Hi, we need a new joint for our robot kits. They go to schools and hobbyists as arms and walkers, and we'll use about 20,000 joints a year. I want a dual-shaft servo, held on both sides, with a fixed U-bracket at the tail and a swinging one at the output. It's our 80 kg cm size: 8.3 N m peak on a full 8.4 V pack, which may come as a push right on the swinging bracket's web. It should also lift 2 N m for as long as a lesson lasts. Travel is 180 degrees for pulses of 0.5 to 2.5 ms. Without load, 60 degrees should take no more than 0.22 s at 8.4 V, and free play at the arm must stay under 1 degree.

It has to fit what we have. The pack runs from 8.4 down to 6 V. The harness takes a three-way servo plug at 2.54 mm pitch, whose contacts bear about 3 A for good, and we need at least 250 mm of lead. Frame parts bolt to either bracket with M2.5 screws, four on a 24 mm circle or four on a 21 x 40 mm rectangle. With the joint straight, keep within 105 mm long, 76 mm along the shaft and 33 mm thick, and aim for 220 g.

Pupils will drive arms into the table and leave them there, so the joint must look after itself. With the power off they must be able to move it by hand. It lives indoors, dry, up to 35 °C. A teacher should get at the gears with nothing but small cross-head screwdrivers. And I want our red on the body, in a form that won't chip off.

## Design

**Loads and ratio**

1. **Ratio 356:1.** I take a size 370 brushed motor: 18,800 rpm at 8.4 V, 4.15 N mm per ampere above 0.35 A idle. Five spur meshes and their plain pins should pass about 68%.
   - 8.3 N m needs 8.3 / (356 × 0.68) = 34 N mm, or 8.6 A.
   - Free speed is 18,800 / 356 = 53 rpm, or 316 deg/s.
   - At 250:1 the motor would need 49 N mm, practically its own stall. At 500:1, 60 degrees would take 0.27 s.

2. **The structure is checked at 9.2 N m.** The board limits current at 9.5 A: (9.5 − 0.35) × 4.15 × 356 × 0.68 = 9.2 N m. Pushed at the web, 37.5 mm from the axis, that is 245 N.

**Fitting the train beside the motor**

3. **Motor parallel to the output, at the tail.** In line with the output, the stack would be floor 1.5, motor 31.8, its mount 3, last wheel 9, two bearings 10 and roof 2: 57 mm. The discs, brackets and screw heads add 20 mm, so it passes the 76 mm limit before the position sensor has any room. Side by side, the case is 65 × 30 × 48 mm.

4. **Spur gears, no worm.** A self-locking worm can't be moved by hand with the power off.

5. **Five stages on staggered pins.** The 33 mm limit leaves 30 mm between 1.5 mm walls. Four equal stages need a 52-tooth last wheel at module 0.6, 32 mm across. Keeping the last stage small puts 60 teeth at module 0.5 before it, 30.7 mm. Five stages keep every wheel under 22 mm:

   | Stage | Teeth | Module |
   |---|---|---|
   | 1 | 12:39 | 0.3 |
   | 2 | 14:53 | 0.3 |
   | 3 | 12:43 | 0.4 |
   | 4 | 13:36 | 0.5 |
   | 5 | 12:35 | 0.6 |

   The pins zigzag across the case, and the tightest wheel clears its side wall by about 0.3 mm.

**What the last mesh demands**

6. **A 9 mm face in hardened 420 stainless.** Tooth load at stall is 9.2 / 0.0105 = 876 N.
   - Root stress is 876 / (9 × 0.6 × 0.32) = about 510 MPa, well within steel at 50 HRC, which yields at about 1,400.
   - Flank pressure is about 1,050 MPa at 2.5 N m and 2,000 MPa at stall. The joint therefore works at the first figure and only meets the second in stalls.
   - Half the face width would bring the lasting pressure to about 1,500 MPa.

7. **The output shaft runs in two 8 × 16 × 5 bearings, 21.5 mm apart.** The 930 N normal tooth force puts 610 N on the lower one and 320 N on the upper one. Half the web push, on the overhung disc, can raise the first to about 680 N or the second to about 510 N, depending on the pose. Static ratings for this size are roughly 600 to 700 N, so a stall leaves no real margin. Before release the lower seat needs a make rated clearly above 680 N, or a larger bearing.

8. **An idler post on the rear cover carries the other half of the web push.** A flanged 7 × 13 × 4 bearing sits in the idler disc. It can slide 0.3 mm inward on the post, so a bracket slightly off its span doesn't load the bearings sideways.

**Heat, colour and fits decide the case**

9. **Aluminium middle, plastic covers.** Lifting 2.5 N m takes 2.8 A; 2.8² × 0.73 ohm = 5.7 W in winding, lead and bridge. The middle case is 6061-T6, which spreads that heat and holds the gear pins. It is milled from bar because wrought alloy takes a clear red anodising; a high-silicon die casting turns grey. The covers are PBT-GF30. Glass-filled nylon would swell with moisture and move the pins and bearing seats.

**Play at the arm**

10. **Tight spline, fine last stages.** The five meshes add up to about 0.3 degrees at the output, and play on the pins adds about as much. A spline with 0.05 mm of slack at 3.6 mm radius would add 0.8 degrees and break the limit. So the drive disc is a push fit on 18 teeth, and an M3 screw draws it home.

**Brackets**

11. **6061-T6 U-section with 4 mm webs.** The tail feels more than the output: 245 N × 81 mm = 20 N m at the fixed bracket's screws, or 415 N on each of four. Against a 3.5 × 4 mm insert that is 30 MPa in the plastic on average, but up to four times that at its mouth, where the arm pushes: about 120 MPa, close to the strength of PBT-GF30. Unless friction under the screw heads proves to take enough of the load, the roof needs longer inserts. The webs decide the section. At the frame the moment is 245 N × 99 mm = 24.2 N m, half of it through each arm. With the frame's screws on the 24 mm circle, that would twist a fixed web of 2 mm sheet with 12,100 / (30 × 2² / 3) = 303 MPa, while 5052-H32 yields in shear at about 110. The 21 × 40 mm holes lie close to the arms and suit hard use better. A load far out on an arm twists the swinging web with almost the whole 9.2 N m, as the idler passes on no torque: 9,200 / (29 × 2² / 3) = 238 MPa in the same sheet. At 4 mm the two webs bear 76 and 59 MPa, or 92 and 73 across the two 2.7 mm holes beside each arm, where 6061-T6 yields in shear at about 140. They are thickened outward, and the arms are 2 mm. In sheet as thick as the webs, the fixed bracket's 21 × 40 mm holes would fall into the bends, so both brackets are cut from extruded section. The swinging web's inner face stands 20.5 mm ahead of the case, which leaves the lead room to bend. The bracket would touch the case 132 degrees from neutral, 42 beyond each end of travel.

**Electronics and lead**

12. **One board beside the motor.** It reads a potentiometer keyed to the output shaft and drives an H-bridge. After one second at 9.5 A it falls back to 2.8 A, which the plug can bear. Bare metal at 70 °C burns fingers, while at 48 °C it can be held for ten minutes. So the board reduces current further from 45 °C, measured beside the motor; at 48 °C it slows the arm, then shorts the winding through the bridge. That costs lasting torque in a warm room. The case's 130 cm² shed about 0.13 W per kelvin, or 1.7 W between 35 and 48 °C. Lifting 2 N m takes 2.3 A, or 4.0 W; even with half the time spent lowering, at least 2 W remain. Two wires go to the motor and three to the potentiometer. The 300 mm lead leaves through a rubber grommet and the swinging web's 12 mm hole.

**Making, at 20,000 a year**
- Covers: injection moulded with 0.6 degrees of draft. The gear cover's bearing and bush seats are then cut in one set-up.
- Middle case: milled in two set-ups, with bearing seat, motor pilot and pin holes in the same one.
- Gears: turned and hobbed. The motor pinion is brass. The four steel pinions, the last two wheels and the output gear are hardened; the first two wheels stay soft, and their pinions' teeth bite into them.
- Discs: turned and tapped, the drive disc also broached.
- Small parts: bushes turned from brass, grommet moulded in rubber, board etched and reflowed.
- Brackets: sawn from extruded U-section, milled and drilled.
- Bought: motor, potentiometer, bearings, dowel pins, shims, inserts, screws, plug.

**Assembly**
1. Press the lower bearing and the two 3 mm pins into the middle case.
2. Fit the motor with its pinion from behind, with heat-sink paste, and screw it in. Add the 2 mm pins, potentiometer and shims.
3. Drop in the output gear, then compound gears 4, 3, 1 and 2, greased.
4. Fit the gear cover with its bushes, inserts and bearing, and its two M2 screws.
5. Solder all eight wires with the board beside the case. Seat board and grommet, add the rear cover and tighten four M2.5 × 38 screws.
6. At neutral, fit the drive disc, then the idler disc. Pass the plug through the swinging web and screw on both brackets.

For service, the brackets and drive disc come off first, then the case and cover screws. The gear cover lifts and the gears come out by hand.

**Check against the brief**
- Peak 8.3 N m at 8.4 V: the drive gives 9.2 N m by calculation, and about 7.9 N m at 6 V. Both webs bear it by calculation, even when bolted on the 24 mm circle: 92 MPa in the fixed one under a push on the swinging web, and 73 MPa in the swinging one under a load far out on an arm, against about 140. Both loads are to be tested. The roof's insert bosses are not yet shown to bear the push. Bearing dents and flank wear after repeated stalls are to be tested.
- Lasting 2 N m: missed at 35 °C when the arm lifts it again and again, as at least 2 W meet the 1.7 W that the case can shed at 48 °C. I keep that limit for the pupils' fingers, so this stays open: the middle case needs ribs to shed at least 2 / 13 = 0.15 W per kelvin, or the motor a winding with less loss. The current alone would allow 2.5 N m. Holding 2 N m still takes about 1.35 A, or 1.3 W, and should last; this, lifting in cooler rooms and the winding temperature at 35 °C are to be tested.
- 60 degrees in 0.22 s: 0.19 s at full speed by calculation; with starting and stopping, to be tested.
- 180 degrees of travel, pulses of 0.5 to 2.5 ms: met. The ends are electronic only; there are no hard stops.
- Play under 1 degree: about 0.6 estimated, to be tested.
- Supply and lead: met, with 300 mm of lead. The plug carries 2.8 A for good, close to its 3 A; the one-second peaks of 9.5 A are to be tested.
- Frame holes: met, both patterns are on both webs.
- Size: met, 99 × 68.4 × 30 mm over the screw heads.
- Mass 220 g: missed, about 268 g estimated. The motor is 49 g and the output wheel alone about 24 g; I keep both for torque and tooth life. Webs of 4 mm instead of 2, over 32 cm² in all, take about 17 g, which I keep for strength; can you accept that?
- Left stalled: current and temperature limits are provided, to be tested. The blow as an arm hits the table, when the rotor's inertia adds to the 9.2 N m, has still to be worked out for teeth and bearings.
- Moved by hand: about 1 N m estimated, to be tested. The price is that the arm drops when the supply goes. A slow fall is missed there, as the bridge can short the winding only while the board has power. It needs a switch that closes without power. Its type and its room on the board are still to be worked out, and so is a limit to its current: at full speed the motor would drive 8.4 / 0.73 = 11.5 A through a plain short and brake a heavy arm with 11.5 × 4.15 × 356 / 0.68 = 25 N m, far over the 9.2 N m of the structure. Turned by hand at 30 degrees a second, a shorted motor makes 8.4 × 30 / 316 = 0.8 V, or 1.1 A through 0.73 ohm. That adds 1.1 × 4.15 × 356 / 0.68 = 2.4 N m, about 3.4 N m in all, which is also to be tested.
- Dry indoor use: met; nothing is sealed.
- Gears reached with cross-head screwdrivers: to be tested. Every screw on the way is cross-head, but the drive disc is a push fit and has to come off its spline by hand. Changing the motor also takes a hex key and a soldering iron.
- Red that won't chip: met by anodising.

The model doesn't have the switch that shorts the winding without power.

design.py (build123d, millimetres) builds the pieces and their assembly, and ends with product, the parts list, where each made piece names the folder of its shop programs. Its other words: bodies: what moves as one, the first standing still; joins: how the copies of a body hold; joints: a tree, each at 0 in the pose drawn; couples: gears, screws, belts and cables; cables: drawn only; order: each copy with the way it comes from, and how far; show: about six seconds of the product at work; stands: false if it is held, hung or bolted down; mounted: what a wall, door or bench holds; yearly: how many are made in a year; spec: the ratings, loads, sizes and flows of such a product; drives: what moves each axis; tools: tool points with their payload. Part 1 of 2:

FILE: design.py
"""Dual-shaft 80 kg cm digital servo with a fixed and a swinging U-bracket: one robot joint."""
import math

from build123d import *


# Case pieces are drawn with Z along the output shaft, from the rear face, and X toward the output end.
CASE_L, CASE_W, CASE_H, CASE_R = 65, 30, 48, 2.5
NOSE = 13  # output axis to the near end
CASE_X = NOSE - CASE_L / 2  # middle of the case
REAR_SEAM, GEAR_SEAM, EAVES = 10.5, 29, 44.5
BEVEL_W, BEVEL_H = 1.5, CASE_H - EAVES  # round the outer face of both covers
ROOF_NOSE_R, DIMPLE_D, DIMPLE_H = 11, 3, 0.3
BLEND_R, KNEE_R, BOSS_BLEND_R = 0.8, 1.5, 0.3  # on the covers: round the outer face, at the foot of the bevel, and on the bosses
DRAFT = 0.6
WALL, ROOF = 1.5, 2
SPIGOT_H, SPIGOT_PLAY = 1, 0.1  # locates each cover on the middle case
LEAD_IN = 0.3
POSE = 10
TRAVEL, VOLTS = 180, 8.4

# Screws and inserts
PATTERN = 24  # square of the case's inserts, and hole circle of discs and brackets
CORNER_PITCH = 59.5
TAIL_X = CASE_X - CORNER_PITCH / 2
ROWS = (-PATTERN / 2, PATTERN / 2)
CORNERS = [(x, y) for x in (TAIL_X, TAIL_X + CORNER_PITCH) for y in ROWS]
REAR_INSERTS = [(TAIL_X + PATTERN, y) for y in ROWS]
ROOF_INSERTS = [(TAIL_X + PATTERN / 2, y) for y in ROWS]
COVER_SCREWS = [(-23.5, -11.7), (-10.5, 11.7)]  # one on each side
M2, M2_PITCH, M2_TAP, M2_CLEAR = 2, 0.4, 1.6, 2.4
M25, M25_PITCH, M25_TAP, M25_CLEAR = 2.5, 0.45, 2.05, 2.9
M3, M3_PITCH, M3_TAP, M3_CLEAR = 3, 0.5, 2.5, 3.2
INSERT_D, INSERT_L, LONG_INSERT_L, INSERT_BOSS_D = 3.5, 4, 10, 5.6
INSERT_HOLE_L, INSERT_BOSS_L = 5, 6  # the inserts are heat-set, the short ones into blind holes; they are drawn at the hole's size, without their knurl
LONG_HOLE_D = 3.32  # at the foot of the corner inserts' tapered holes
BRACKET_SCREW_L, COVER_SCREW_L, CENTRE_SCREW_L = 6, 20, 6
CASE_SCREW_L = 38  # in a tail insert it ends 2.5 short of the bracket's screw
COVER_SCREW_Z, COVER_SCREW_BORE, COVER_SCREW_BOSS_D = 45.5, 4.3, 6.1
PILLAR_D = 4.9
SMALL_HEAD = (4.2, 1.5)  # across and high, on the M2.5 screws
HEAD_NOTCH_R = 3  # the roof stands this far from each case screw
SUNK_HEAD_D, MOTOR_SCREW_L, POT_SCREW_L = 6.72, 6, 4

# Gear train by stage, motor first: module, teeth, the wheel's face width and its height
SHIFT, PRESSURE_ANGLE = 0.3, 20  # pinions are shifted outward, wheels inward
MODULE = (0.3, 0.3, 0.4, 0.5, 0.6)
PINION_TEETH = (12, 14, 12, 13, 12)
WHEEL_TEETH = (39, 53, 43, 36, 35)
WHEEL_FACE = (2, 2, 2.5, 4.5, 9)
WHEEL_Z = (37.5, 42.6, 39.7, 34.8, 25.4)
BACKLASH = (0.03, 0.03, 0.03, 0.015, 0.015)  # off each gear of the stage; least where it shows most at the output
CENTRES = [m * (p + w) / 2 for m, p, w in zip(MODULE, PINION_TEETH, WHEEL_TEETH)]
STAGE = [w / p for p, w in zip(PINION_TEETH, WHEEL_TEETH)]  # 356 to 1 in all
# Pinions 1 to 4: bore, length of the full teeth, seat of the wheel, the wheel's bore, hub and its length
PINIONS = {1: (2, 5.3, 4.5, 4.43, 3.4, 0.3), 2: (2, 5.4, 5.2, 5.13, 3.9, 0.2), 3: (3, 4.9, 7, 6.1, 4.6, 2.6), 4: (3, 9.6, 7.8, 6.7, 5.5, 3.1)}
RUNNING_PLAY, UNGROUND_PLAY, EDGE = 0.03, 0.07, 0.1  # the 2 mm bores stay as hardened
PRESS_FIT, BEARING_FIT, IDLER_FIT, COVER_FIT = 0.02, 0.01, 0.015, 0.06  # interference, the first on the radius, the others on the diameter; the cover's lasts through 90 K of warming
HARD_WHEELS, WHEEL_FIT = (3, 4), 0.03  # these are broached to their pinions' teeth; into the soft wheels the teeth bite like a knurl
PIN_HOLE, PIN_PILOT = {2: 2, 3: 2.97}, M2_TAP  # the large pins are pressed; the small ones stand on a step in their holes, and the cover shuts them in
MOTOR_PINION_L, MOTOR_PINION_Z, KNURL_D = 2.5, 37.3, 2.04
PINS = {1: (12, 34.7), 2: (12, 34.7), 3: (20, 27.7), 4: (26, 19.5)}  # length and foot of each gear pin
SHIMS = {2: (4, 0.2), 3: (5, 0.2)}  # by pin: outside and thickness
BUSH_WALL, BUSH_PROUD, BUSH_BOSS_WALL = 1, 0.3, 1.5
BUSH_L = {2: 2, 3: 3}  # by pin
BUSH_Z = {1: 45, 2: 45, 3: 45, 4: 42.6}  # each gear has 0.2 of end float
BUSH_PAD_D = 8  # on the roof, over the third pin
WHEEL_ROOM = 0.4  # between the second wheel and the insert's boss beside it
MOTOR_AT, MOTOR_TURN = Vector(-37, 0), 20  # turned so that its screws lie between the gear pins


def stepped(start, distance, y):
    """The point at that distance from start, toward the tail, that lies at y."""
    return Vector(start.X - math.sqrt(distance**2 - (y - start.Y) ** 2), y)


def apex(a, reach_a, b, reach_b):
    """The point at the two distances from a and b, to the right of the line from a to b."""
    span = (b - a).length
    angle = math.degrees(math.acos((reach_a**2 + span**2 - reach_b**2) / (2 * reach_a * span)))
    return a + ((b - a).normalized() * reach_a).rotate(Axis.Z, -angle)


# Axes of the motor (0), the four compound gears and the output (5): the pins zigzag to fit the case
AXES = {0: MOTOR_AT, 5: Vector(0, 0)}
AXES[4] = stepped(AXES[5], CENTRES[4], -3.7)
AXES[3] = stepped(AXES[4], CENTRES[3], 4.2)
AXES[2] = stepped(AXES[3], CENTRES[2], -2.2)
AXES[1] = apex(AXES[0], CENTRES[0], AXES[2], CENTRES[1])

# Middle case inside
BAY_L, BAY_W, BAY_R, LEDGE = CASE_L - 2 * WALL, CASE_W - 2 * WALL, 10.5, 1
LEDGE_Z, POT_Z, DEEP_Z, DEEP_END = 12.7, 19, 27.5, -22.5
LOBE_AT, LOBE_R = (-23.3, 5.3), 7.2  # the deep bay reaches on under the third pin
WELL_Z, WELL_D, PINION_WELL_D = 25, 22.6, 10
TOWER_D, TOWER_Z, MOTOR_Z, MOTOR_BORE = 26.2, 37, 34, 24.5
PEDESTAL_D, PEDESTAL_Z, PINION_RECESS_D, MILL_R = 6.4, 34.6, 8.6, 3.2
SPIGOT_TAIL_R, SPIGOT_END = 11.5, -1
POT_HOLE, POT_SCREW_Y, POT_THREAD_L, POT_DRILL_L = 13, 10.3, 3.7, 4.5
COVER_THREAD_L, COVER_DRILL_L = 4.2, 5
POT_SCREWS = [(0, y) for y in (-POT_SCREW_Y, POT_SCREW_Y)]
FOOT = {1: TOWER_Z, 2: TOWER_Z, 3: PEDESTAL_Z, 4: WELL_Z}  # where each gear pin leaves the case

# Motor, potentiometer and board
MOTOR_D, MOTOR_L, MOTOR_CAP, MOTOR_BOSS_D, MOTOR_BOSS_H, MOTOR_SHAFT = 24.4, 30.8, 2, 6.4, 1.7, 2  # size 370
MOTOR_SCREW_Y, MOTOR_THREAD_L, MOTOR_TAB_Y, MOTOR_TAB_L, MOTOR_TAIL_H = 8.5, 3.5, 7, 3, 1
MOTOR_SCREWS = [tuple(MOTOR_AT + Vector(0, y).rotate(Axis.Z, MOTOR_TURN))[:2] for y in (-MOTOR_SCREW_Y, MOTOR_SCREW_Y)]
MOTOR_BOSS_HOLE = MOTOR_BOSS_D + 0.1
POT_D, POT_H, POT_EAR_T, POT_PILOT_H, POT_SHAFT, POT_FLATS, POT_SHAFT_L = 12.9, 4.5, 1, 0.8, 4, 3, 3.8
POT_SLIT, POT_TAB_X, POT_TAB_Z, POT_TAB_PITCH = 0.8, -8, -2.5, 2.5
BOARD_T, BOARD_END, BOARD_PLAY, POWER_HOLE, SIGNAL_HOLE = 1, -24.4, 0.15, 1.2, 0.7
LEAD_PADS = [(3, y) for y in (-3, 0, 3)]  # ground, supply, signal
MOTOR_PADS = [(-22.5, 0), (-13.5, 0)]
POT_PADS = [(-3.5, y) for y in (-7.4, -9.2, -11)]  # supply, wiper, ground
LOOP_X = -15  # the potentiometer's wires turn here; their loop lets the board lie beside the case to be soldered

# Output shaft and bearings (bore, outside, width, outside of the inner ring)
BEARING, IDLER_BEARING = (8, 16, 5, 10.6), (7, 13, 4, 8.6)  # 688ZZ; MF137ZZ
FLANGE_D, FLANGE_T, FLANGE_PLAY, FLANGE_RECESS_D = 14.6, 0.8, 0.1, 14.9  # the MF137ZZ's flange is shut in between its disc and the bracket's arm
BALL_R = 1
LOWER_BEARING_Z, UPPER_BEARING_Z, END_PLAY = WELL_Z - BEARING[2], 41.5, 0.15
JOURNAL_D = BEARING[0] - 0.01  # g6: the cover lifts off and the gears come out by hand
SHAFT_NECK_D, NECK_FILLET, SHAFT_END_Z, SHAFT_THREAD_L, SHAFT_DRILL_L = 9, 0.5, 55, 5.4, 6.2
SOCKET_D, SOCKET_FLATS, SOCKET_PILOT, SOCKET_L = 4.1, 2.92, 2.9, 3.2  # pinches the potentiometer's split shaft
SOCKET_RELIEF_D, SOCKET_RELIEF_L, SOCKET_DRILL_L = 4.3, 1.3, 8  # the broach's chips break off in the groove
# Output spline: 18 teeth, as on the horns of large servos
SPLINE_TEETH, SPLINE_MODULE, SPLINE_SHIFT, SPLINE_ANGLE, SPLINE_D = 18, 0.4, 0.4, 25, 7.8
SPLINE_RELIEF_D, SPLINE_RELIEF_R = 6.5, 1  # the hob runs out in a rounded groove at the spline's root
RELIEF_FOOT = UPPER_BEARING_Z + BEARING[2] - LEAD_IN + (JOURNAL_D - SPLINE_RELIEF_D) / 2
SPLINE_PILOT, SPLINE_TIP_PLAY, SPLINE_FIT = 6.7, 0.06, 0.01  # the disc is a push fit on the flanks, without play, and its screw draws it home
SPLINE_MOUTH_D, CHIP_GROOVE_D, CHIP_GROOVE_L = 8.2, 8.2, 0.9  # the disc's lead-in, and the groove in which its broach ends
TURRET_D, TURRET_H, SHAFT_HOLE, RING_RELIEF_D, RING_RELIEF_H, RIB_T = 19, 1, 8.3, 13, 0.5, 1.1

# Discs and idler post
DISC_D, DISC_T, DISC_HOLES, DISC_EDGE = 30, 4.5, 8, 0.3
DISC_BOSS_D, DISC_BOSS_H = 12.5, 1.5
IDLER_FACE, DRIVE_FACE = -6, SHAFT_END_Z  # the discs' outer faces
SPLINE_Z = SHAFT_END_Z - DISC_T
POST_HOLE = 2.2
POST_COLLAR_D, POST_PLAY, POST_FLOAT = 8.6, 0.02, 0.4  # the bearing is pushed on, and slides to suit the bracket's span
POST_PAD_D, POST_PAD_H = 20, 0.7  # stiffens the floor behind the post

# Brackets: the web's outer face lies on z = 0, the arms rise along Z
ARM_T, WEB_T = 2, 4  # of the extruded U-section; the web is twisted hardest
ROOT_R = 2  # inside its corners
BRACKET_HOLE, WEB_HOLE, WEB_CORNERS = 2.7, 12, (21, 40)
FORK_L, TIP_R, NOTCH_R = 4.5, 2.5, 1.5  # the arm runs FORK_L past the centre of its notch
FIXED_W, FIXED_REACH, FIXED_NOTCH = 30, 24, 12
SWING_W, SWING_REACH, SWING_NOTCH, SWING_CHAMFER = 29, 37.5, 13.5, 7
SWING_SPAN = DRIVE_FACE - IDLER_FACE
SWING_SCREWS = [k * 360 / DISC_HOLES for k in range(-2, 3)]
FIXED_HOLES = [(x, y) for x in ROWS for y in (0, -PATTERN / 2)] + [(0, -PATTERN / 2)]
SWING_HOLES = [tuple(Vector(0, -PATTERN / 2).rotate(Axis.Z, a))[:2] for a in SWING_SCREWS]

# Grommet and lead
CORE_D, LEAD_Z = 1.5, 7
GROMMET_W, GROMMET_Z, GROMMET_FLANGE, GROMMET_TAPER = 7.5, 4.7, 1.2, 3
GROMMET_BEAD = 0.8  # the middle case presses it flat, which clamps the lead
PLUG_L, PLUG_W, PLUG_T, PLUG_PITCH = 14, 7.9, 2.6, 2.54  # three-way JR servo plug
COIL_X, COIL_Y, COIL_R = 90, 34, (29, 22, 15)  # the rest of the 300 mm lead lies in three half turns

UP = (Align.CENTER, Align.CENTER, Align.MIN)
DOWN = (Align.CENTER, Align.CENTER, Align.MAX)


def level(z):
    return Plane.XY.offset(z)


def tip_d(module, teeth, shift):
    return module * (teeth + 2 + 2 * shift)


def toothed(module, teeth, shift, backlash, outside=None, angle=PRESSURE_ANGLE):
    """Involute outline with a tooth on +X, turned down to `outside` if that is given."""
    alpha, pitch_r = math.radians(angle), module * teeth / 2
    base_r, root_r = pitch_r * math.cos(alpha), pitch_r - module * (1.25 - shift)
    tip_r = (outside or tip_d(module, teeth, shift)) / 2
    foot_r = max(base_r, root_r + 0.2 * module)
    thickness = module * (math.pi / 2 + 2 * shift * math.tan(alpha)) - backlash

    def flank(r, side):
        roll = math.acos(base_r / r)
        half = thickness / (2 * pitch_r) + math.tan(alpha) - alpha - math.tan(roll) + roll
        return Vector(r * math.cos(half), side * r * math.sin(half))

    step, radii = 360 / teeth, (foot_r, (foot_r + tip_r) / 2, tip_r)
    arcs = [
        [flank(r, -1) for r in radii],
        [flank(tip_r, -1), Vector(tip_r, 0), flank(tip_r, 1)],
        [flank(r, 1) for r in reversed(radii)],
        [flank(foot_r, 1), Vector(root_r, 0).rotate(Axis.Z, step / 2), flank(foot_r, -1).rotate(Axis.Z, step)],
    ]
    with BuildSketch() as outline:
        with BuildLine():
            add([Edge.make_three_point_arc(*(p.rotate(Axis.Z, k * step) for p in arc)) for k in range(teeth) for arc in arcs])
        make_face()
    return outline.sketch


def case_outline(inset=0, radius=CASE_R):
    with BuildSketch() as outline:
        with Locations((CASE_X, 0)):
            RectangleRounded(CASE_L - 2 * inset, CASE_W - 2 * inset, radius)
    return outline.sketch


def bay_outline(inset=0):
    return case_outline(WALL + inset, BAY_R - inset)


def drafted(height):
    return height * math.tan(math.radians(DRAFT))


def boss(root, end, d, places, blend=0):
    """Drafted bosses, or the core pins of holes: d across at their end, wider at their root."""
    low, high = sorted((root, end))
    radii = (d / 2 + drafted(high - low), d / 2)[:: 1 if end > root else -1]
    with BuildPart() as bosses:
        with Locations(level(low)), Locations(*places):
            Cone(*radii, high - low, align=UP)
        if blend:
            fillet(bosses.edges().group_by(Axis.Z)[-1 if end > root else 0], blend)
    return bosses.part


# ---------------------------------------------------------------- case


def deep_bay_outline(lobed=True):
    start = CASE_X - BAY_L / 2
    with BuildSketch() as outline:
        with Locations(((start + DEEP_END) / 2, 0)):
            RectangleRounded(DEEP_END - start, BAY_W, BAY_R)
        if lobed:
            SlotCenterPoint(((MOTOR_AT.X + LOBE_AT[0]) / 2, LOBE_AT[1]), LOBE_AT, 2 * LOBE_R)
    return outline.sketch


def spigot_outline(notched=True):
    start = CASE_X - BAY_L / 2 + SPIGOT_PLAY
    with BuildSketch() as outline:
        with Locations(((start + SPIGOT_END) / 2, 0)):
            Rectangle(SPIGOT_END - start, BAY_W - 2 * SPIGOT_PLAY)
        fillet(outline.vertices().group_by(Axis.X)[0], SPIGOT_TAIL_R)
        if notched:  # for the gear cover's pillars
            with Locations(*[(x, y + math.copysign(MILL_R, y)) for x, y in COVER_SCREWS]):
                SlotCenterToCenter(2 * MILL_R, 2 * MILL_R, rotation=90, mode=Mode.SUBTRACT)
    return outline.sketch


def pedestal_outline():
    """The motor tower and the pedestal of the third pin, with the web that the cutter leaves between them."""
    a, b, reach = AXES[0], AXES[3], (TOWER_D / 2 + MILL_R, PEDESTAL_D / 2 + MILL_R)
    right, left = apex(a, reach[0], b, reach[1]), apex(b, reach[1], a, reach[0])
    with BuildSketch() as outline:
        Polygon(a, right, b, left, align=None)
        with Locations(right, left):
            Circle(MILL_R, mode=Mode.SUBTRACT)
        with Locations(a):
            Circle(TOWER_D / 2)
        with Locations(b):
            Circle(PEDESTAL_D / 2)
    return outline.sketch


def well_outline():
    with BuildSketch() as outline:
        Circle(WELL_D / 2)
        with Locations(AXES[4]):
            Circle(PINION_WELL_D / 2)
    return outline.sketch


def make_middle_case():
    with BuildPart() as case:
        extrude(level(REAR_SEAM) * case_outline(), GEAR_SEAM - REAR_SEAM)
        # gear side: spigot, pedestal, motor tower and the well of the output gear
        extrude(level(GEAR_SEAM) * spigot_outline(), SPIGOT_H)
        extrude(level(GEAR_SEAM) * pedestal_outline(), PEDESTAL_Z - GEAR_SEAM)
        with Locations((MOTOR_AT.X, 0, PEDESTAL_Z)):
            Cylinder(TOWER_D / 2, TOWER_Z - PEDESTAL_Z, align=UP)
        with Locations(level(PEDESTAL_Z)), Locations(AXES[3]):
            Cylinder(PINION_RECESS_D / 2, TOWER_Z - PEDESTAL_Z, align=UP, mode=Mode.SUBTRACT)
        extrude(level(WELL_Z) * well_outline(), CASE_H, mode=Mode.SUBTRACT)
        # rear side: the board's rebate, the bay and the motor's bore
        extrude(bay_outline(), LEDGE_Z, mode=Mode.SUBTRACT)
        extrude(bay_outline(LEDGE), POT_Z, mode=Mode.SUBTRACT)
        extrude(deep_bay_outline(), DEEP_Z, mode=Mode.SUBTRACT)
        with Locations(MOTOR_AT):
            Cylinder(MOTOR_BORE / 2, MOTOR_Z, align=UP, mode=Mode.SUBTRACT)
            Hole(MOTOR_BOSS_HOLE / 2)
        with Locations(level(TOWER_Z)), Locations(*MOTOR_SCREWS):
            CounterSinkHole(M3_CLEAR / 2, SUNK_HEAD_D / 2, TOWER_Z - MOTOR_Z, 90)
        # seats of the lower bearing and the gear pins
        with Locations(level(WELL_Z)):
            CounterBoreHole(POT_HOLE / 2, (BEARING[1] - BEARING_FIT) / 2, BEARING[2])
            Cone(BEARING[1] / 2 - LEAD_IN, BEARING[1] / 2 + LEAD_IN, 2 * LEAD_IN, align=DOWN, mode=Mode.SUBTRACT)
        with Locations(level(TOWER_Z)), Locations(AXES[1], AXES[2]):
            CounterBoreHole(PIN_PILOT / 2, PIN_HOLE[PINIONS[1][0]] / 2, TOWER_Z - PINS[1][1], TOWER_Z - MOTOR_Z)
        with Locations(AXES[3], AXES[4]):
            Hole(PIN_HOLE[PINIONS[4][0]] / 2)
        with Locations(*CORNERS):
            Hole(M25_CLEAR / 2)
        with Locations(level(GEAR_SEAM)), Locations(*COVER_SCREWS):
            Cylinder(M2 / 2, COVER_THREAD_L, align=DOWN, mode=Mode.SUBTRACT)
            Cylinder(M2_TAP / 2, COVER_DRILL_L, align=DOWN, mode=Mode.SUBTRACT)
        with Locations(level(POT_Z)), Locations(*POT_SCREWS):
            Cylinder(M2 / 2, POT_THREAD_L, align=UP, mode=Mode.SUBTRACT)
            Cylinder(M2_TAP / 2, POT_DRILL_L, align=UP, mode=Mode.SUBTRACT)
    return case.part


def cover_sides(seam, eaves):
    """A cover's drafted outside, from its seam to its eaves."""
    with BuildPart() as sides:
        extrude(level(seam) * case_outline(), eaves - seam, taper=DRAFT)
    return sides.part


def roof_outline(inset):
    """The gear cover's roof is square at the tail and follows the output gear at the nose."""
    with BuildSketch() as outline:
        with Locations((CASE_X, 0)):
            Rectangle(CASE_L - 2 * inset, CASE_W - 2 * inset)
        fillet(outline.vertices().group_by(Axis.X)[0], CASE_R)
        fillet(outline.vertices().group_by(Axis.X)[-1], ROOF_NOSE_R - inset)
    return outline.sketch


def head_notches(grow=0):
    """Where the roof steps down for the heads of the case screws."""
    with BuildSketch() as notches:
        with Locations(*[(x + math.copysign(HEAD_NOTCH_R, x - CASE_X), y + math.copysign(HEAD_NOTCH_R, y)) for x, y in CORNERS]):
            RectangleRounded(4 * HEAD_NOTCH_R + 2 * grow, 4 * HEAD_NOTCH_R + 2 * grow, HEAD_NOTCH_R + grow)
    return notches.sketch


def attic(wall, floor, ceiling):
    """The room under the roof, which keeps clear of the notches."""
    with BuildPart() as room:
        extrude(level(floor) * roof_outline(wall), ceiling - floor, taper=8)
        extrude(level(floor) * head_notches(wall - 0.5), ceiling - floor, taper=-3, mode=Mode.SUBTRACT)
    return room.part


def make_gear_cover(stock=0):
    """As moulded, the seats of the bearing and the bushes carry `stock`; they are then cut in one set-up."""
    ceiling, seat_d = CASE_H - ROOF, BEARING[1] - COVER_FIT
    lean, knee = drafted(EAVES - GEAR_SEAM), EAVES - WALL
    with BuildPart() as cover:
        add(cover_sides(GEAR_SEAM, EAVES))
        loft([level(EAVES) * roof_outline(lean), level(CASE_H) * roof_outline(BEVEL_W)], ruled=True)
        fillet(cover.edges().group_by(Axis.Z)[-1], BLEND_R)
        extrude(level(EAVES) * head_notches(), BEVEL_H, taper=-3, mode=Mode.SUBTRACT)
        # the gear room, and the pillars of the case screws in its corners
        extrude(level(GEAR_SEAM) * case_outline(WALL, 1), knee - GEAR_SEAM, taper=DRAFT, mode=Mode.SUBTRACT)
        add(attic(WALL + 0.5, knee, ceiling), mode=Mode.SUBTRACT)
        add(boss(knee, GEAR_SEAM, PILLAR_D, CORNERS))
        # bosses of the bracket's inserts and of the cover screws, which break through the bevel
        add(boss(EAVES, CASE_H, INSERT_BOSS_D, ROOF_INSERTS, BOSS_BLEND_R))
        add(boss(EAVES, CASE_H - INSERT_BOSS_L, INSERT_BOSS_D, ROOF_INSERTS))
        add(boss(GEAR_SEAM, BUSH_Z[2], tip_d(MODULE[1], WHEEL_TEETH[1], -SHIFT) + 2 * WHEEL_ROOM, [AXES[2]]), mode=Mode.SUBTRACT)
        add(boss(EAVES, CASE_H, COVER_SCREW_BOSS_D, COVER_SCREWS, BOSS_BLEND_R))
        add(boss(EAVES, GEAR_SEAM, COVER_SCREW_BOSS_D - 0.4, COVER_SCREWS))
        # housing of the upper bearing; it and the last pin's boss are ribbed to the walls and to each other
        with Locations(level(CASE_H)):
            Cone(TURRET_D / 2, TURRET_D / 2 - TURRET_H, TURRET_H, align=UP)
        add(boss(ceiling, UPPER_BEARING_Z, TURRET_D, [AXES[5]]))
        with BuildSketch(level(ceiling)):
            with Locations(AXES[5], (AXES[4].X, 0)):
                Rectangle(RIB_T, BAY_W)
            Rectangle(CENTRES[4], RIB_T, math.degrees(math.atan2(AXES[4].Y, AXES[4].X)), align=(Align.MIN, Align.CENTER))
            Rectangle(NOSE - WALL, RIB_T, align=(Align.MIN, Align.CENTER))
        extrude(amount=knee - ceiling, taper=1)
        with Locations(level(UPPER_BEARING_Z)):
            Cylinder(seat_d / 2 - stock, BEARING[2] - stock, align=UP, mode=Mode.SUBTRACT)
            Cylinder(RING_RELIEF_D / 2, BEARING[2] + RING_RELIEF_H, align=UP, mode=Mode.SUBTRACT)
            Cone(seat_d / 2 + LEAD_IN, seat_d / 2 - LEAD_IN, 2 * LEAD_IN, align=UP, mode=Mode.SUBTRACT)
            Hole(SHAFT_HOLE / 2)
        # bosses of the pin bushes
        add(boss(CASE_H, CASE_H + TURRET_H, BUSH_PAD_D, [AXES[3]], BOSS_BLEND_R))
        for n, (bore, *_) in PINIONS.items():
            add(boss(ceiling, BUSH_Z[n] + BUSH_PROUD, bore + 2 * (BUSH_WALL + BUSH_BOSS_WALL), [AXES[n]]))
        for n, (bore, *_) in PINIONS.items():
            with Locations(level(BUSH_Z[n])), Locations(AXES[n]):
                Cylinder(bore / 2 + BUSH_WALL - stock, BUSH_L[bore] - stock, align=UP, mode=Mode.SUBTRACT)
        with Locations(level(ceiling)), Locations(AXES[4]):
            Cylinder(PINIONS[4][0] / 2 + LEAD_IN, ceiling - BUSH_Z[4], align=DOWN, mode=Mode.SUBTRACT)
        # screw holes
        add(boss(GEAR_SEAM, EAVES, BRACKET_HOLE, CORNERS), mode=Mode.SUBTRACT)
        add(boss(GEAR_SEAM, COVER_SCREW_Z, M2 + 0.2, COVER_SCREWS), mode=Mode.SUBTRACT)
        with Locations(level(CASE_H)):
            with Locations(*ROOF_INSERTS):
                Hole(INSERT_D / 2, INSERT_HOLE_L)
            with Locations(*COVER_SCREWS):
                Hole(COVER_SCREW_BORE / 2, CASE_H - COVER_SCREW_Z)
    return cover.part


def grommet_outline(grow=0):
    """The grommet's neck seen along the lead, on the plane YZ; the rear cover's notch has the same slope."""
    with BuildSketch(Plane.YZ) as outline:
        with Locations((0, REAR_SEAM)):
            Trapezoid(GROMMET_W + 2 * grow, REAR_SEAM - GROMMET_Z + grow, 90 - GROMMET_TAPER, rotation=180, align=(Align.CENTER, Align.MIN))
        fillet(outline.vertices().group_by(Axis.Y)[0], 1 + grow)
    return outline.sketch


def make_rear_cover():
    collar_z, lean = IDLER_FACE + IDLER_BEARING[2] + POST_FLOAT, drafted(REAR_SEAM - BEVEL_H)
    with BuildPart() as cover:
        add(cover_sides(REAR_SEAM, BEVEL_H))
        loft([level(BEVEL_H) * case_outline(lean, CASE_R - lean), case_outline(BEVEL_W, CASE_R - BEVEL_W)], ruled=True)
        fillet(cover.edges().filter_by_position(Axis.Z, BEVEL_H - EDGE, BEVEL_H + EDGE), KNEE_R)
        fillet(cover.edges().group_by(Axis.Z)[0], BLEND_R)
        add(boss(BEVEL_H + KNEE_R, 0, INSERT_BOSS_D - 0.5, CORNERS, BOSS_BLEND_R))
        add(boss(BEVEL_H + KNEE_R, 0, INSERT_BOSS_D, REAR_INSERTS, BOSS_BLEND_R))
        extrude(level(REAR_SEAM) * bay_outline(SPIGOT_PLAY), SPIGOT_H)  # the lip also shuts the board in on its ledge
        extrude(level(REAR_SEAM + SPIGOT_H) * bay_outline(LEDGE), WALL - REAR_SEAM - SPIGOT_H, taper=DRAFT, mode=Mode.SUBTRACT)
        add(boss(WALL, INSERT_BOSS_L, INSERT_BOSS_D - 0.4, REAR_INSERTS))
        with Locations(level(WALL)):
            Cone(POST_PAD_D / 2, POST_PAD_D / 2 - 3 * POST_PAD_H, POST_PAD_H, align=UP)
        # idler post
        Cylinder(POST_COLLAR_D / 2, -collar_z, align=DOWN)
        Cylinder((IDLER_BEARING[0] - POST_PLAY) / 2, -IDLER_FACE, align=DOWN)
        chamfer(cover.edges().group_by(Axis.Z)[0], LEAD_IN)
        Cylinder(POST_HOLE / 2, -IDLER_FACE, align=DOWN, mode=Mode.SUBTRACT)
        # holes of the heat-set inserts, and the dimple in the middle of the face
        with Locations(*CORNERS):
            Cone(INSERT_D / 2, LONG_HOLE_D / 2, LONG_INSERT_L, align=UP, mode=Mode.SUBTRACT)
            Cylinder(M25_CLEAR / 2, REAR_SEAM, align=UP, mode=Mode.SUBTRACT)
        with Locations(*REAR_INSERTS):
            Cylinder(INSERT_D / 2, INSERT_HOLE_L, align=UP, mode=Mode.SUBTRACT)
        with Locations((CASE_X, 0)):
            Cone(DIMPLE_D / 2, DIMPLE_D / 2 - DIMPLE_H, DIMPLE_H, align=UP, mode=Mode.SUBTRACT)
        # notch of the grommet
        extrude(Pos(NOSE, 0) * grommet_outline(), -NOSE / 2, mode=Mode.SUBTRACT)
        with Locations((NOSE, 0, REAR_SEAM)):
            Box(NOSE, GROMMET_W, SPIGOT_H, align=UP, mode=Mode.SUBTRACT)
    return cover.part


def grommet_bore():
    with BuildPart() as bore:
        with BuildSketch(Plane.YZ):
            with Locations((0, LEAD_Z)):
                SlotOverall(3 * CORE_D, CORE_D)
        extrude(amount=NOSE / 2, both=True)
    return bore.part


def make_grommet():
    """Its origin lies on the case's end face."""
    neck = WALL + LEDGE + drafted(REAR_SEAM)
    with BuildPart() as grommet:
        extrude(grommet_outline(), -neck)
        extrude(grommet_outline(0.8), GROMMET_FLANGE)
        extrude(grommet_outline(0.8).moved(Location((-neck, 0, 0))), -GROMMET_FLANGE)
        with Locations((-WALL / 2, 0, REAR_SEAM)):
            Box(WALL, GROMMET_W, GROMMET_BEAD, align=UP)
        add(grommet_bore(), mode=Mode.SUBTRACT)
    return grommet.part


def board_outline(rim=0):
    with BuildSketch() as outline:
        add(bay_outline(BOARD_PLAY + rim))
        split(bisect_by=Plane.YZ.offset(BOARD_END + rim / 2))
    return outline.sketch


def make_board():
    """It lies with its parts toward the rear cover, so its y is the case's -Y."""
    with BuildPart() as board:
        extrude(board_outline(), BOARD_T)
        for pads, hole in ((LEAD_PADS + MOTOR_PADS, POWER_HOLE), (POT_PADS, SIGNAL_HOLE)):
            with Locations(*[(x, -y) for x, y in pads]):
                Hole(hole / 2)
    return board.part


# ---------------------------------------------------------------- gears


def pinion_outline(n, outside=None):
    return toothed(MODULE[n], PINION_TEETH[n], SHIFT, BACKLASH[n], outside)


def wheel_outline(n):
    """Wheel n is driven by pinion n - 1; wheel 5 is the output's."""
    return toothed(MODULE[n - 1], WHEEL_TEETH[n - 1], -SHIFT, BACKLASH[n - 1])


def make_motor_pinion():
    with BuildPart() as pinion:
        extrude(pinion_outline(0), MOTOR_PINION_L)
        Hole(MOTOR_SHAFT / 2)
    return pinion.part


def running_bore(pin_d):
    return pin_d + (RUNNING_PLAY if pin_d >= 3 else UNGROUND_PLAY)


def make_pinion(n):
    """Full teeth below z = 0. Above it they are turned down to a seat for wheel n; then a thrust hub."""
    bore, teeth_l, seat_d, _, hub_d, hub_l = PINIONS[n]
    with BuildPart() as pinion:
        extrude(pinion_outline(n), -teeth_l)
        extrude(pinion_outline(n, seat_d), WHEEL_FACE[n - 1])
        Cylinder(hub_d / 2, WHEEL_FACE[n - 1] + hub_l, align=UP)
        Hole(running_bore(bore) / 2)
    return pinion.part


def wheel_socket(n):
    _, _, seat_d, bore, *_ = PINIONS[n]
    with BuildSketch() as socket:
        Circle(bore / 2)
        if n in HARD_WHEELS:
            add(pinion_outline(n, seat_d - WHEEL_FIT))
    return socket.sketch


def make_wheel(n):
    with BuildPart() as wheel:
        extrude(wheel_outline(n), WHEEL_FACE[n - 1])
        extrude(wheel_socket(n), WHEEL_FACE[n - 1], mode=Mode.SUBTRACT)
    return wheel.part


def make_pinion_1():
    return make_pinion(1)


def make_pinion_2():
    return make_pinion(2)


def make_pinion_3():
    return make_pinion(3)


def make_pinion_4():
    return make_pinion(4)


def make_wheel_1():
    return make_wheel(1)


def make_wheel_2():
    return make_wheel(2)


def make_wheel_3():
    return make_wheel(3)


def make_wheel_4():
    return make_wheel(4)


def flatted(d, flats):
    with BuildSketch() as outline:
        Circle(d / 2)
        Rectangle(2 * d, flats, mode=Mode.INTERSECT)
    return outline.sketch


def spline_outline(thinner=0, outside=SPLINE_D):
    return toothed(SPLINE_MODULE, SPLINE_TEETH, SPLINE_SHIFT, thinner, outside, SPLINE_ANGLE)


def spline_relief():
    """The groove's section: rounded at both ends, it rises at 45 degrees to the journal and so leads the bearing on."""
    floor, rim = SPLINE_RELIEF_D / 2, SPLINE_RELIEF_D / 2 + 2 * SPLINE_RELIEF_R
    with BuildSketch() as section:
        Polygon((floor, RELIEF_FOOT), (rim, RELIEF_FOOT - rim + floor), (rim, SPLINE_Z), (floor, SPLINE_Z), align=None)
        fillet(section.vertices().group_by(Axis.X)[0], SPLINE_RELIEF_R)
    return section.sketch


def make_output_gear():
    journal_top, shoulder, wheel_top = UPPER_BEARING_Z + BEARING[2], UPPER_BEARING_Z - END_PLAY, WHEEL_Z[4] + WHEEL_FACE[4]
    with BuildPart() as gear:
        with Locations(level(LOWER_BEARING_Z)):
            Cylinder(JOURNAL_D / 2, journal_top - LOWER_BEARING_Z, align=UP)
        chamfer(gear.edges().group_by(Axis.Z)[0], LEAD_IN)
        with Locations(level(WELL_Z)):
            Cylinder(SHAFT_NECK_D / 2, shoulder - WELL_Z, align=UP)
        extrude(level(WHEEL_Z[4]) * wheel_outline(5), WHEEL_FACE[4])
        fillet(gear.faces().filter_by_position(Axis.Z, wheel_top - EDGE, wheel_top + EDGE)[0].inner_wires()[0].edges(), NECK_FILLET)
        # spline, and the groove under it
        with Locations(level(journal_top)):
            Cylinder(SPLINE_D / 2, SPLINE_Z - SPLINE_RELIEF_R - journal_top, align=UP)
        extrude(level(SPLINE_Z - SPLINE_RELIEF_R) * spline_outline(), SPLINE_RELIEF_R + DISC_T)
        revolve(Plane.XZ * spline_relief(), Axis.Z, mode=Mode.SUBTRACT)
        # thread of the centre screw, and the potentiometer's socket
        with Locations(level(SHAFT_END_Z)):
            Cylinder(M3 / 2, SHAFT_THREAD_L, align=DOWN, mode=Mode.SUBTRACT)
            Cylinder(M3_TAP / 2, SHAFT_DRILL_L, align=DOWN, mode=Mode.SUBTRACT)
        extrude(level(LOWER_BEARING_Z) * flatted(SOCKET_D, SOCKET_FLATS), SOCKET_L, mode=Mode.SUBTRACT)
        with Locations(level(LOWER_BEARING_Z)):
            Cylinder(SOCKET_PILOT / 2, SOCKET_DRILL_L, align=UP, mode=Mode.SUBTRACT)
        with Locations(level(LOWER_BEARING_Z + SOCKET_L)):
            Cylinder(SOCKET_RELIEF_D / 2, SOCKET_RELIEF_L, align=UP, mode=Mode.SUBTRACT)
    return gear.part


def make_bush(pin_d):
    """The outside is knurled to hold in the cover, and drawn plain"""
    with BuildPart() as bush:
        Cylinder(pin_d / 2 + BUSH_WALL + PRESS_FIT, BUSH_L[pin_d], align=UP)
        chamfer(bush.edges().group_by(Axis.Z)[-1], LEAD_IN)
        with Locations(Plane.XY.rotated((180, 0, 0))):
            CounterSinkHole((pin_d + RUNNING_PLAY) / 2, pin_d / 2 + LEAD_IN, BUSH_L[pin_d], 90)
    return bush.part


def make_small_bush():
    return make_bush(PINIONS[1][0])


def make_large_bush():
    return make_bush(PINIONS[4][0])


# ---------------------------------------------------------------- discs and brackets


def disc_blank():
    with BuildPart() as disc:
        Cylinder(DISC_D / 2, DISC_T, align=UP)
        chamfer(disc.edges().filter_by(GeomType.CIRCLE), DISC_EDGE)
        with Locations(level(DISC_T)), PolarLocations(PATTERN / 2, DISC_HOLES):
            CounterSinkHole(M25 / 2, M25_CLEAR / 2, DISC_T, 90)
    return disc.part


def spline_socket():
    with BuildSketch() as socket:
        add(spline_outline(SPLINE_FIT, SPLINE_D + SPLINE_TIP_PLAY))
        Circle(SPLINE_PILOT / 2)
    return socket.sketch


def make_drive_disc():
    with BuildPart() as disc:
        add(disc_blank())
        with Locations(level(DISC_T)):
            Cylinder(DISC_BOSS_D / 2, DISC_BOSS_H, align=UP)
        chamfer(disc.edges().group_by(Axis.Z)[-1], DISC_EDGE)
        Hole(M3_CLEAR / 2)
        extrude(spline_socket(), DISC_T, mode=Mode.SUBTRACT)
        Cone(SPLINE_MOUTH_D / 2, 0, SPLINE_MOUTH_D / 2, align=UP, mode=Mode.SUBTRACT)
        with Locations(level(DISC_T)):
            Cylinder(CHIP_GROOVE_D / 2, CHIP_GROOVE_L, align=DOWN, mode=Mode.SUBTRACT)
    return disc.part


def make_idler_disc():
    seat_r, recess = (IDLER_BEARING[1] - IDLER_FIT) / 2, FLANGE_T + FLANGE_PLAY
    with BuildPart() as disc:
        add(disc_blank())
        with Locations(level(DISC_T)):
            CounterBoreHole(seat_r, FLANGE_RECESS_D / 2, recess, DISC_T)
        with Locations(level(DISC_T - recess)):
            Cone(seat_r - LEAD_IN, seat_r + LEAD_IN, 2 * LEAD_IN, align=DOWN, mode=Mode.SUBTRACT)
    return disc.part


def web_holes():
    with BuildSketch() as holes:
        Circle(WEB_HOLE / 2)
        with PolarLocations(PATTERN / 2, 4, start_angle=45):
            Circle(BRACKET_HOLE / 2)
        with GridLocations(*WEB_CORNERS, 2, 2):
            Circle(BRACKET_HOLE / 2)
    return holes.sketch


def arm_outline(width, reach, notch, holes):
    """A forked arm about the centre of its notch; the web lies toward -Y."""
    with BuildSketch() as arm:
        with Locations((0, FORK_L)):
            Rectangle(width, reach + FORK_L, align=(Align.CENTER, Align.MAX))
        fillet(arm.vertices().group_by(Axis.Y)[-1], TIP_R)
        with Locations((0, FORK_L)):
            SlotCenterToCenter(2 * FORK_L, notch, rotation=90, mode=Mode.SUBTRACT)
        fillet(arm.vertices().group_by(Axis.Y)[-1].filter_by(lambda v: abs(v.X) < notch / 2 + 0.1), NOTCH_R)
        with Locations(*holes):
            Circle(BRACKET_HOLE / 2, mode=Mode.SUBTRACT)
    return arm.sketch


def make_bracket(span, corner, width, reach, notch, holes):
    """span lies between the arms; each outside corner is cut off by `corner`, or is square."""
    half, top = span / 2 + ARM_T, reach + FORK_L
    with BuildPart() as bracket:
        with BuildSketch(Plane.YZ) as section:
            for inset, floor, mode in ((0, 0, Mode.ADD), (ARM_T, WEB_T, Mode.SUBTRACT)):
                with BuildSketch(mode=mode) as side:
                    with Locations((0, floor)):
                        Rectangle(2 * (half - inset), top - floor, align=(Align.CENTER, Align.MIN))
                    if corner:
                        chamfer(side.vertices().group_by(Axis.Y)[0], corner - inset * (2 - math.sqrt(2)))
                    fillet(side.vertices().filter_by(lambda v: v.Y < top - 1), ROOT_R + ARM_T - inset)
        extrude(amount=width / 2, both=True)
        extrude(Plane.XZ * Pos(0, reach) * arm_outline(width, reach, notch, holes), half, both=True, mode=Mode.INTERSECT)
        extrude(web_holes(), WEB_T, mode=Mode.SUBTRACT)
    return bracket.part


def make_fixed_bracket():
    return make_bracket(CASE_H, 0, FIXED_W, FIXED_REACH, FIXED_NOTCH, FIXED_HOLES)


def make_swing_bracket():
    return make_bracket(SWING_SPAN, SWING_CHAMFER, SWING_W, SWING_REACH, SWING_NOTCH, SWING_HOLES)


# ---------------------------------------------------------------- bought parts


def make_pan_screw(d, length, head_d, head_h):
    with BuildPart() as screw:
        Cylinder(d / 2, length, align=DOWN)
        chamfer(screw.edges().group_by(Axis.Z)[0], 0.12 * d)
        Cylinder(head_d / 2, head_h, align=UP)
        fillet(screw.edges().group_by(Axis.Z)[-1], 0.55 * head_h)
        with BuildSketch(Plane.XZ) as wing:
            Polygon((-0.55 * d, head_h), (-0.15 * d, 0.25 * head_h), (0.15 * d, 0.25 * head_h), (0.55 * d, head_h), align=None)
        slot = extrude(amount=0.11 * d, both=True, mode=Mode.PRIVATE)
        with PolarLocations(0, 2, angular_range=180):
            add(slot, mode=Mode.SUBTRACT)
    return screw.part


def make_motor_screw():
    with BuildPart() as screw:
        Cylinder(M3 / 2, MOTOR_SCREW_L, align=DOWN)
        Cone(M3 / 2, SUNK_HEAD_D / 2, (SUNK_HEAD_D - M3) / 2, align=DOWN)
        with BuildSketch():
            RegularPolygon(1, 6, major_radius=False)
        extrude(amount=-1.3, mode=Mode.SUBTRACT)
    return screw.part


def make_ring(bore, outside, height, align=UP):
    with BuildPart() as ring:
        Cylinder(outside / 2, height, align=align)
        Hole(bore / 2)
    return ring.part


def make_inner_ring(bore, outside, width, ring_d):
    with BuildPart() as ring:
        add(make_ring(bore, ring_d, width))
        with Locations(level(width / 2)):
            Torus((bore + outside) / 4, BALL_R + 0.02, mode=Mode.SUBTRACT)  # raceway
    return ring.part


def make_outer_ring(bore, outside, width, ring_d):
    """With its two shields, which lie a little below the faces."""
    with BuildPart() as ring:
        add(make_ring(ring_d + 0.4, outside, width))
        chamfer(ring.edges().filter_by(GeomType.CIRCLE).group_by(SortBy.RADIUS)[-1], 0.15)
        with Locations((0, 0, 0), (0, 0, width)):
            Cylinder(outside / 2 - 0.9, 0.6, mode=Mode.SUBTRACT)
        with Locations(level(width / 2)):
            Torus((bore + outside) / 4, BALL_R)  # the row of balls as one ring
    return ring.part


def make_idler_ring():
    """The idler bearing's outer ring, with its flange on z = 0."""
    with BuildPart() as ring:
        add(make_outer_ring(*IDLER_BEARING))
        add(make_ring(IDLER_BEARING[1] - 1, FLANGE_D, FLANGE_T))
    return ring.part


def make_pin(d, length):
    with BuildPart() as pin:
        Cylinder(d / 2, length, align=UP)
        chamfer(pin.edges().filter_by(GeomType.CIRCLE), 0.1 * d)
    return pin.part

def make_motor_can():
    """Its front lies on z = 0."""
    with BuildPart() as can:
        Cylinder(MOTOR_D / 2, MOTOR_L - MOTOR_CAP, align=DOWN)
        fillet(can.edges().group_by(Axis.Z)[-1], 0.8)
        Cylinder(MOTOR_D / 2 - 0.5, MOTOR_L, align=DOWN)  # brush cap
        Cylinder(MOTOR_BOSS_D / 2, MOTOR_BOSS_H, align=UP)
        with Locations(level(-MOTOR_L)):
            Cylinder(MOTOR_BOSS_D / 2, MOTOR_TAIL_H, align=DOWN)
            with GridLocations(0, 2 * MOTOR_TAB_Y, 1, 2):
                Box(0.3, 2, MOTOR_TAIL_H, align=DOWN)  # terminals, bent flat
        with Locations(level(-MOTOR_L - MOTOR_TAIL_H)), GridLocations(0, 2 * MOTOR_TAB_Y, 1, 2):
            Box(MOTOR_TAB_L, 2, 0.3, align=(Align.MIN, Align.CENTER, Align.MIN))
        with Locations(level(MOTOR_BOSS_H)):
            Cylinder(MOTOR_SHAFT / 2 + 0.02, MOTOR_L + MOTOR_BOSS_H, align=DOWN, mode=Mode.SUBTRACT)
        with GridLocations(0, 2 * MOTOR_SCREW_Y, 1, 2):
            Cylinder(M3 / 2, MOTOR_THREAD_L + 0.5, align=DOWN, mode=Mode.SUBTRACT)
    return can.part


def make_motor_shaft():
    with BuildPart() as shaft:
        with Locations(level(MOTOR_PINION_Z - MOTOR_Z)):
            Cylinder(MOTOR_SHAFT / 2, MOTOR_PINION_Z - MOTOR_Z + MOTOR_L - EDGE, align=DOWN)
            Cylinder(KNURL_D / 2, MOTOR_PINION_L, align=UP)  # the crests of its knurl, which bite into the pinion
        chamfer(shaft.edges().group_by(Axis.Z)[-1], 2 * EDGE)
    return shaft.part


def make_pot_body():
    """Its ears lie against z = 0."""
    with BuildPart() as body:
        with Locations(level(POT_PILOT_H)):
            Cylinder(POT_D / 2, POT_H + POT_PILOT_H, align=DOWN)
        with BuildSketch():
            SlotCenterToCenter(2 * POT_SCREW_Y, 4, rotation=90)
        extrude(amount=-POT_EAR_T)
        with Locations(*POT_SCREWS):
            Hole(1.1)
        with Locations((POT_TAB_X / 2, 0, POT_TAB_Z)), GridLocations(0, POT_TAB_PITCH, 1, 3):
            Box(-POT_TAB_X, 1, 0.3)  # terminals
        with Locations(level(-POT_H / 2)):
            Cylinder(POT_SHAFT / 2 + 0.03, POT_H, align=UP, mode=Mode.SUBTRACT)
    return body.part


def make_pot_shaft():
    with BuildPart() as shaft:
        with Locations(level(POT_PILOT_H)):
            Cylinder(POT_SHAFT / 2, POT_PILOT_H + POT_H / 2 - 0.05, align=DOWN)
        extrude(flatted(POT_SHAFT, POT_FLATS), POT_SHAFT_L)
        chamfer(shaft.edges().group_by(Axis.Z)[-1], LEAD_IN)
        Box(2 * POT_SHAFT, POT_SLIT, POT_SHAFT_L, align=UP, mode=Mode.SUBTRACT)
    return shaft.part


def make_plug():
    """The lead enters at x = 0; two bevelled edges key it."""
    with BuildPart() as plug:
        Box(PLUG_L, PLUG_W, PLUG_T, align=(Align.MIN, Align.CENTER, Align.MIN))
        chamfer(plug.edges().filter_by(Axis.X).group_by(Axis.Z)[-1], 0.6)
        with Locations((PLUG_L, 0, PLUG_T / 2)), GridLocations(0, PLUG_PITCH, 1, 3):
            Box(PLUG_L, 1, 1, mode=Mode.SUBTRACT)  # sockets
        with Locations((PLUG_L / 2, 0, PLUG_T)), GridLocations(0, PLUG_PITCH, 1, 3):
            Box(4, 1.5, 0.8, mode=Mode.SUBTRACT)  # latch windows
    return plug.part


# ---------------------------------------------------------------- assembly

CASE = Location((0, 0, CASE_W / 2), (-90, 0, 0))  # the joint lies on its side
OUTPUT = CASE * Rot(0, 0, -POSE)
FLIP = Rot(180, 0, 0)


def at(xy, z, turn=0):
    x, y, *_ = xy
    return CASE * Location((x, y, z), (0, 0, turn))


def point(x, y, z, frame=CASE):
    return tuple((frame * Pos(x, y, z)).position)


def way(x, y, z, frame=CASE):
    return tuple(Vector(point(x, y, z, frame)) - frame.position)


# Each pinion is turned so that its teeth stand in the gaps of the wheel that it drives.
TURN = {5: -POSE}
for n in (4, 3, 2, 1, 0):
    line = AXES[n] - AXES[n + 1]
    bearing = math.degrees(math.atan2(line.Y, line.X))
    TURN[n] = bearing + 180 + 180 / PINION_TEETH[n] + (bearing - TURN[n + 1]) * STAGE[n]

# Pinion 1 points up from its wheel, the others down.
GEAR = {n: at(AXES[n], WHEEL_Z[n - 1], TURN[n]) for n in PINIONS}
GEAR[1] *= Pos(0, 0, WHEEL_FACE[0]) * FLIP
MOTOR_PLACE = at(MOTOR_AT, MOTOR_Z, MOTOR_TURN)
FIXED = CASE * Location(Plane((ROOF_INSERTS[0][0] - FIXED_REACH, 0, CASE_H / 2), x_dir=(0, 1, 0), z_dir=(1, 0, 0)))
SWING_Z = (IDLER_FACE + DRIVE_FACE) / 2
SWING = OUTPUT * Location(Plane((SWING_REACH, 0, SWING_Z), x_dir=(0, 1, 0), z_dir=(-1, 0, 0)))
PLUG = Location((COIL_X, COIL_Y - 2 * (COIL_R[0] - COIL_R[1] + COIL_R[2]), 0), (0, 0, 180))

if __name__ == "__main__":
    bracket_screw = make_pan_screw(M25, BRACKET_SCREW_L, *SMALL_HEAD)
    case_screw = make_pan_screw(M25, CASE_SCREW_L, *SMALL_HEAD)
    cover_screw = make_pan_screw(M2, COVER_SCREW_L, 4, 1.6)
    pot_screw = make_pan_screw(M2, POT_SCREW_L, 4, 1.6)
    motor_screw = make_motor_screw()
    insert = make_ring(M25, INSERT_D, INSERT_L, DOWN)
    long_insert = make_ring(M25, INSERT_D, LONG_INSERT_L, DOWN)
    inner_ring, outer_ring = make_inner_ring(*BEARING), make_outer_ring(*BEARING)
    small_bush, large_bush = make_small_bush(), make_large_bush()
    small_pin = make_pin(PINIONS[1][0], PINS[1][0])
    small_shim, large_shim = (make_ring(d + 0.05, *SHIMS[d]) for d in SHIMS)
    disc_places = [Rot(0, 0, a) * Pos(PATTERN / 2, 0) for a in SWING_SCREWS]

    assembly = Compound(children=[
        CASE * make_middle_case(),  # Middle case-1
        CASE * make_gear_cover(),  # Gear cover-1
        CASE * make_rear_cover(),  # Rear cover-1
        *[at(p, 0) * FLIP * long_insert for p in CORNERS],  # Corner insert
        *[at(p, 0) * FLIP * insert for p in REAR_INSERTS],  # Insert
        *[at(p, CASE_H) * insert for p in ROOF_INSERTS],  # Insert
        *[at(p, EAVES) * case_screw for p in CORNERS],  # Case screw
        *[at(p, COVER_SCREW_Z) * cover_screw for p in COVER_SCREWS],  # Cover screw
        MOTOR_PLACE * make_motor_can(),  # Motor can-1
        MOTOR_PLACE * make_motor_shaft(),  # Motor shaft-1
        at(MOTOR_AT, MOTOR_PINION_Z, TURN[0]) * make_motor_pinion(),  # Motor pinion-1
        *[at(p, TOWER_Z) * motor_screw for p in MOTOR_SCREWS],  # Motor screw
        GEAR[1] * make_wheel_1(),  # First wheel-1
        GEAR[1] * make_pinion_1(),  # First pinion-1
        GEAR[2] * make_wheel_2(),  # Second wheel-1
        GEAR[2] * make_pinion_2(),  # Second pinion-1
        GEAR[3] * make_wheel_3(),  # Third wheel-1
        GEAR[3] * make_pinion_3(),  # Third pinion-1
        GEAR[4] * make_wheel_4(),  # Fourth wheel-1
        GEAR[4] * make_pinion_4(),  # Fourth pinion-1
        *[at(AXES[n], PINS[n][1]) * small_pin for n in (1, 2)],  # Small gear pin
        at(AXES[3], PINS[3][1]) * make_pin(PINIONS[3][0], PINS[3][0]),  # Third gear pin-1
        at(AXES[4], PINS[4][1]) * make_pin(PINIONS[4][0], PINS[4][0]),  # Fourth gear pin-1
        *[at(AXES[n], FOOT[n]) * small_shim for n in (1, 2)],  # Small shim
        *[at(AXES[n], FOOT[n]) * large_shim for n in (3, 4)],  # Large shim
        *[at(AXES[n], BUSH_Z[n]) * small_bush for n in (1, 2)],  # Small bush
        *[at(AXES[n], BUSH_Z[n]) * large_bush for n in (3, 4)],  # Large bush
        OUTPUT * make_output_gear(),  # Output gear-1
        *[at(AXES[5], z) * outer_ring for z in (LOWER_BEARING_Z, UPPER_BEARING_Z)],  # Output bearing outer ring
        *[at(AXES[5], z) * inner_ring for z in (LOWER_BEARING_Z, UPPER_BEARING_Z)],  # Output bearing inner ring
        at(AXES[5], POT_Z) * make_pot_body(),  # Potentiometer body-1
        at(AXES[5], POT_Z, -POSE) * make_pot_shaft(),  # Potentiometer shaft-1
        *[at(p, POT_Z - POT_EAR_T) * FLIP * pot_screw for p in POT_SCREWS],  # Potentiometer screw
        at(AXES[5], LEDGE_Z) * FLIP * make_board(),  # Control board-1
        at((NOSE, 0), 0) * make_grommet(),  # Grommet-1
        PLUG * make_plug(),  # Plug-1
        OUTPUT * Pos(0, 0, SPLINE_Z) * make_drive_disc(),  # Drive disc-1
        OUTPUT * Pos(0, 0, DRIVE_FACE + DISC_BOSS_H) * make_pan_screw(M3, CENTRE_SCREW_L, 5.6, 2.4),  # Centre screw-1
        OUTPUT * Pos(0, 0, IDLER_FACE + DISC_T) * FLIP * make_idler_disc(),  # Idler disc-1
        at(AXES[5], IDLER_FACE + FLANGE_PLAY) * make_idler_ring(),  # Idler bearing outer ring-1
        at(AXES[5], IDLER_FACE + FLANGE_PLAY) * make_inner_ring(*IDLER_BEARING),  # Idler bearing inner ring-1
        SWING * make_swing_bracket(),  # Swing bracket-1
        *[OUTPUT * p * Pos(0, 0, IDLER_FACE - ARM_T) * FLIP * bracket_screw for p in disc_places],  # Bracket screw
        *[OUTPUT * p * Pos(0, 0, DRIVE_FACE + ARM_T) * bracket_screw for p in disc_places],  # Bracket screw
        FIXED * make_fixed_bracket(),  # Fixed bracket-1
        *[at(p, -ARM_T) * FLIP * bracket_screw for p in CORNERS[:2]],  # Bracket screw
        *[at(p, CASE_H + ARM_T) * bracket_screw for p in ROOF_INSERTS],  # Bracket screw
    ])


def copies(name, first, last):
    return [f"{name}-{k}" for k in range(first, last + 1)]


def thread(male, d, pitch, start, end):
    return {"male": male, "d": d, "pitch": pitch, "from": list(start), "to": list(end)}


def small_head_screw(length, grams):
    return {"bought": f"pan head screw M2.5x{length}, cross recess, small head", "material": "steel", "finish": "nickel", "grams": grams,
            "threads": [thread(True, M25, M25_PITCH, (0, 0, 0), (0, 0, -length))]}


def dowel(n, grams, standard="ISO 8734"):
    return {"bought": f"hardened dowel pin {PINIONS[n][0]} m6 x {PINS[n][0]}, steel, {standard}", "material": "hardened steel, 60 HRC", "finish": "ground steel", "grams": grams}


def shim(d, grams):
    return {"bought": f"shim ring {d} x {SHIMS[d][0]} x {SHIMS[d][1]}, spring steel", "material": "steel", "finish": "steel", "grams": grams}


def gear_steel(folder):
    return {"folder": folder, "material": "stainless steel 420", "finish": "stainless steel"}


ORDINAL = {1: "First", 2: "Second", 3: "Third", 4: "Fourth"}
SHAFT_WAY = way(0, 0, 1)
REAR_WAY = way(0, 0, -1)
MOTOR = "brushed DC motor 370, 24.4 x 30.8, three poles, knurled shaft, 8.4 V, rated 2.8 A and 24 W, 18800 rpm, stall 12.5 A and 0.05 N m"
POT = "servo potentiometer 13 mm, 5k linear, 320 deg, split acetal shaft with two flats"
IDLER = "flanged ball bearing MF137ZZ, 7 x 13 x 4"
LARGE_PINS = ["Third gear pin-1", "Fourth gear pin-1"]
BUSH_COPIES = copies("Small bush", 1, 2) + copies("Large bush", 1, 2)
# N m and deg/s at 8.4 V. The motor gives 4.15 N mm an ampere above its idle 0.35 A, and has 0.73 ohm with lead and bridge.
# Five meshes of 97% and four plain pins (friction 0.1) pass 68%: the output stalls at 8 N m on 6 V, and from 7 V on at 9.2 N m, the board's limit of 9.5 A.
# The lasting torque takes 2.8 A to lift and 1.7 A to hold; raised and lowered without pause, it warms the winding by about 60 K.
# In a warm room the heat limits stop it sooner.
RATED, PEAK, SPEED = 2.5, 8.3, 316


def put(names, origin, travel):
    return {"put": names if isinstance(names, list) else [names], "from": origin, "travel": travel}


def compound_gear(n):
    hub_side = REAR_WAY if n == 1 else SHAFT_WAY
    return [{"group": f"gear {n}", "steps": [{"put": [f"{ORDINAL[n]} pinion-1"]}, put(f"{ORDINAL[n]} wheel-1", hub_side, 12)]}, put(f"@gear {n}", SHAFT_WAY, 35)]


def core(finish, d, *stations):
    return {"d": d, "finish": finish, "through": list(stations)}


def on_case(place, heading):
    return ["case", point(*place), way(*heading)]


def coil(k):
    stations, y = [], COIL_Y
    for side, radius in zip((1, -1, 1), COIL_R):
        centre, own = y - side * radius, radius + k * CORE_D
        stations += [["case", (COIL_X, centre + side * own, CORE_D / 2), (side, 0, 0)], ["case", (COIL_X + side * own, centre, CORE_D / 2), (0, -side, 0)]]
        y = centre - side * radius
    return stations
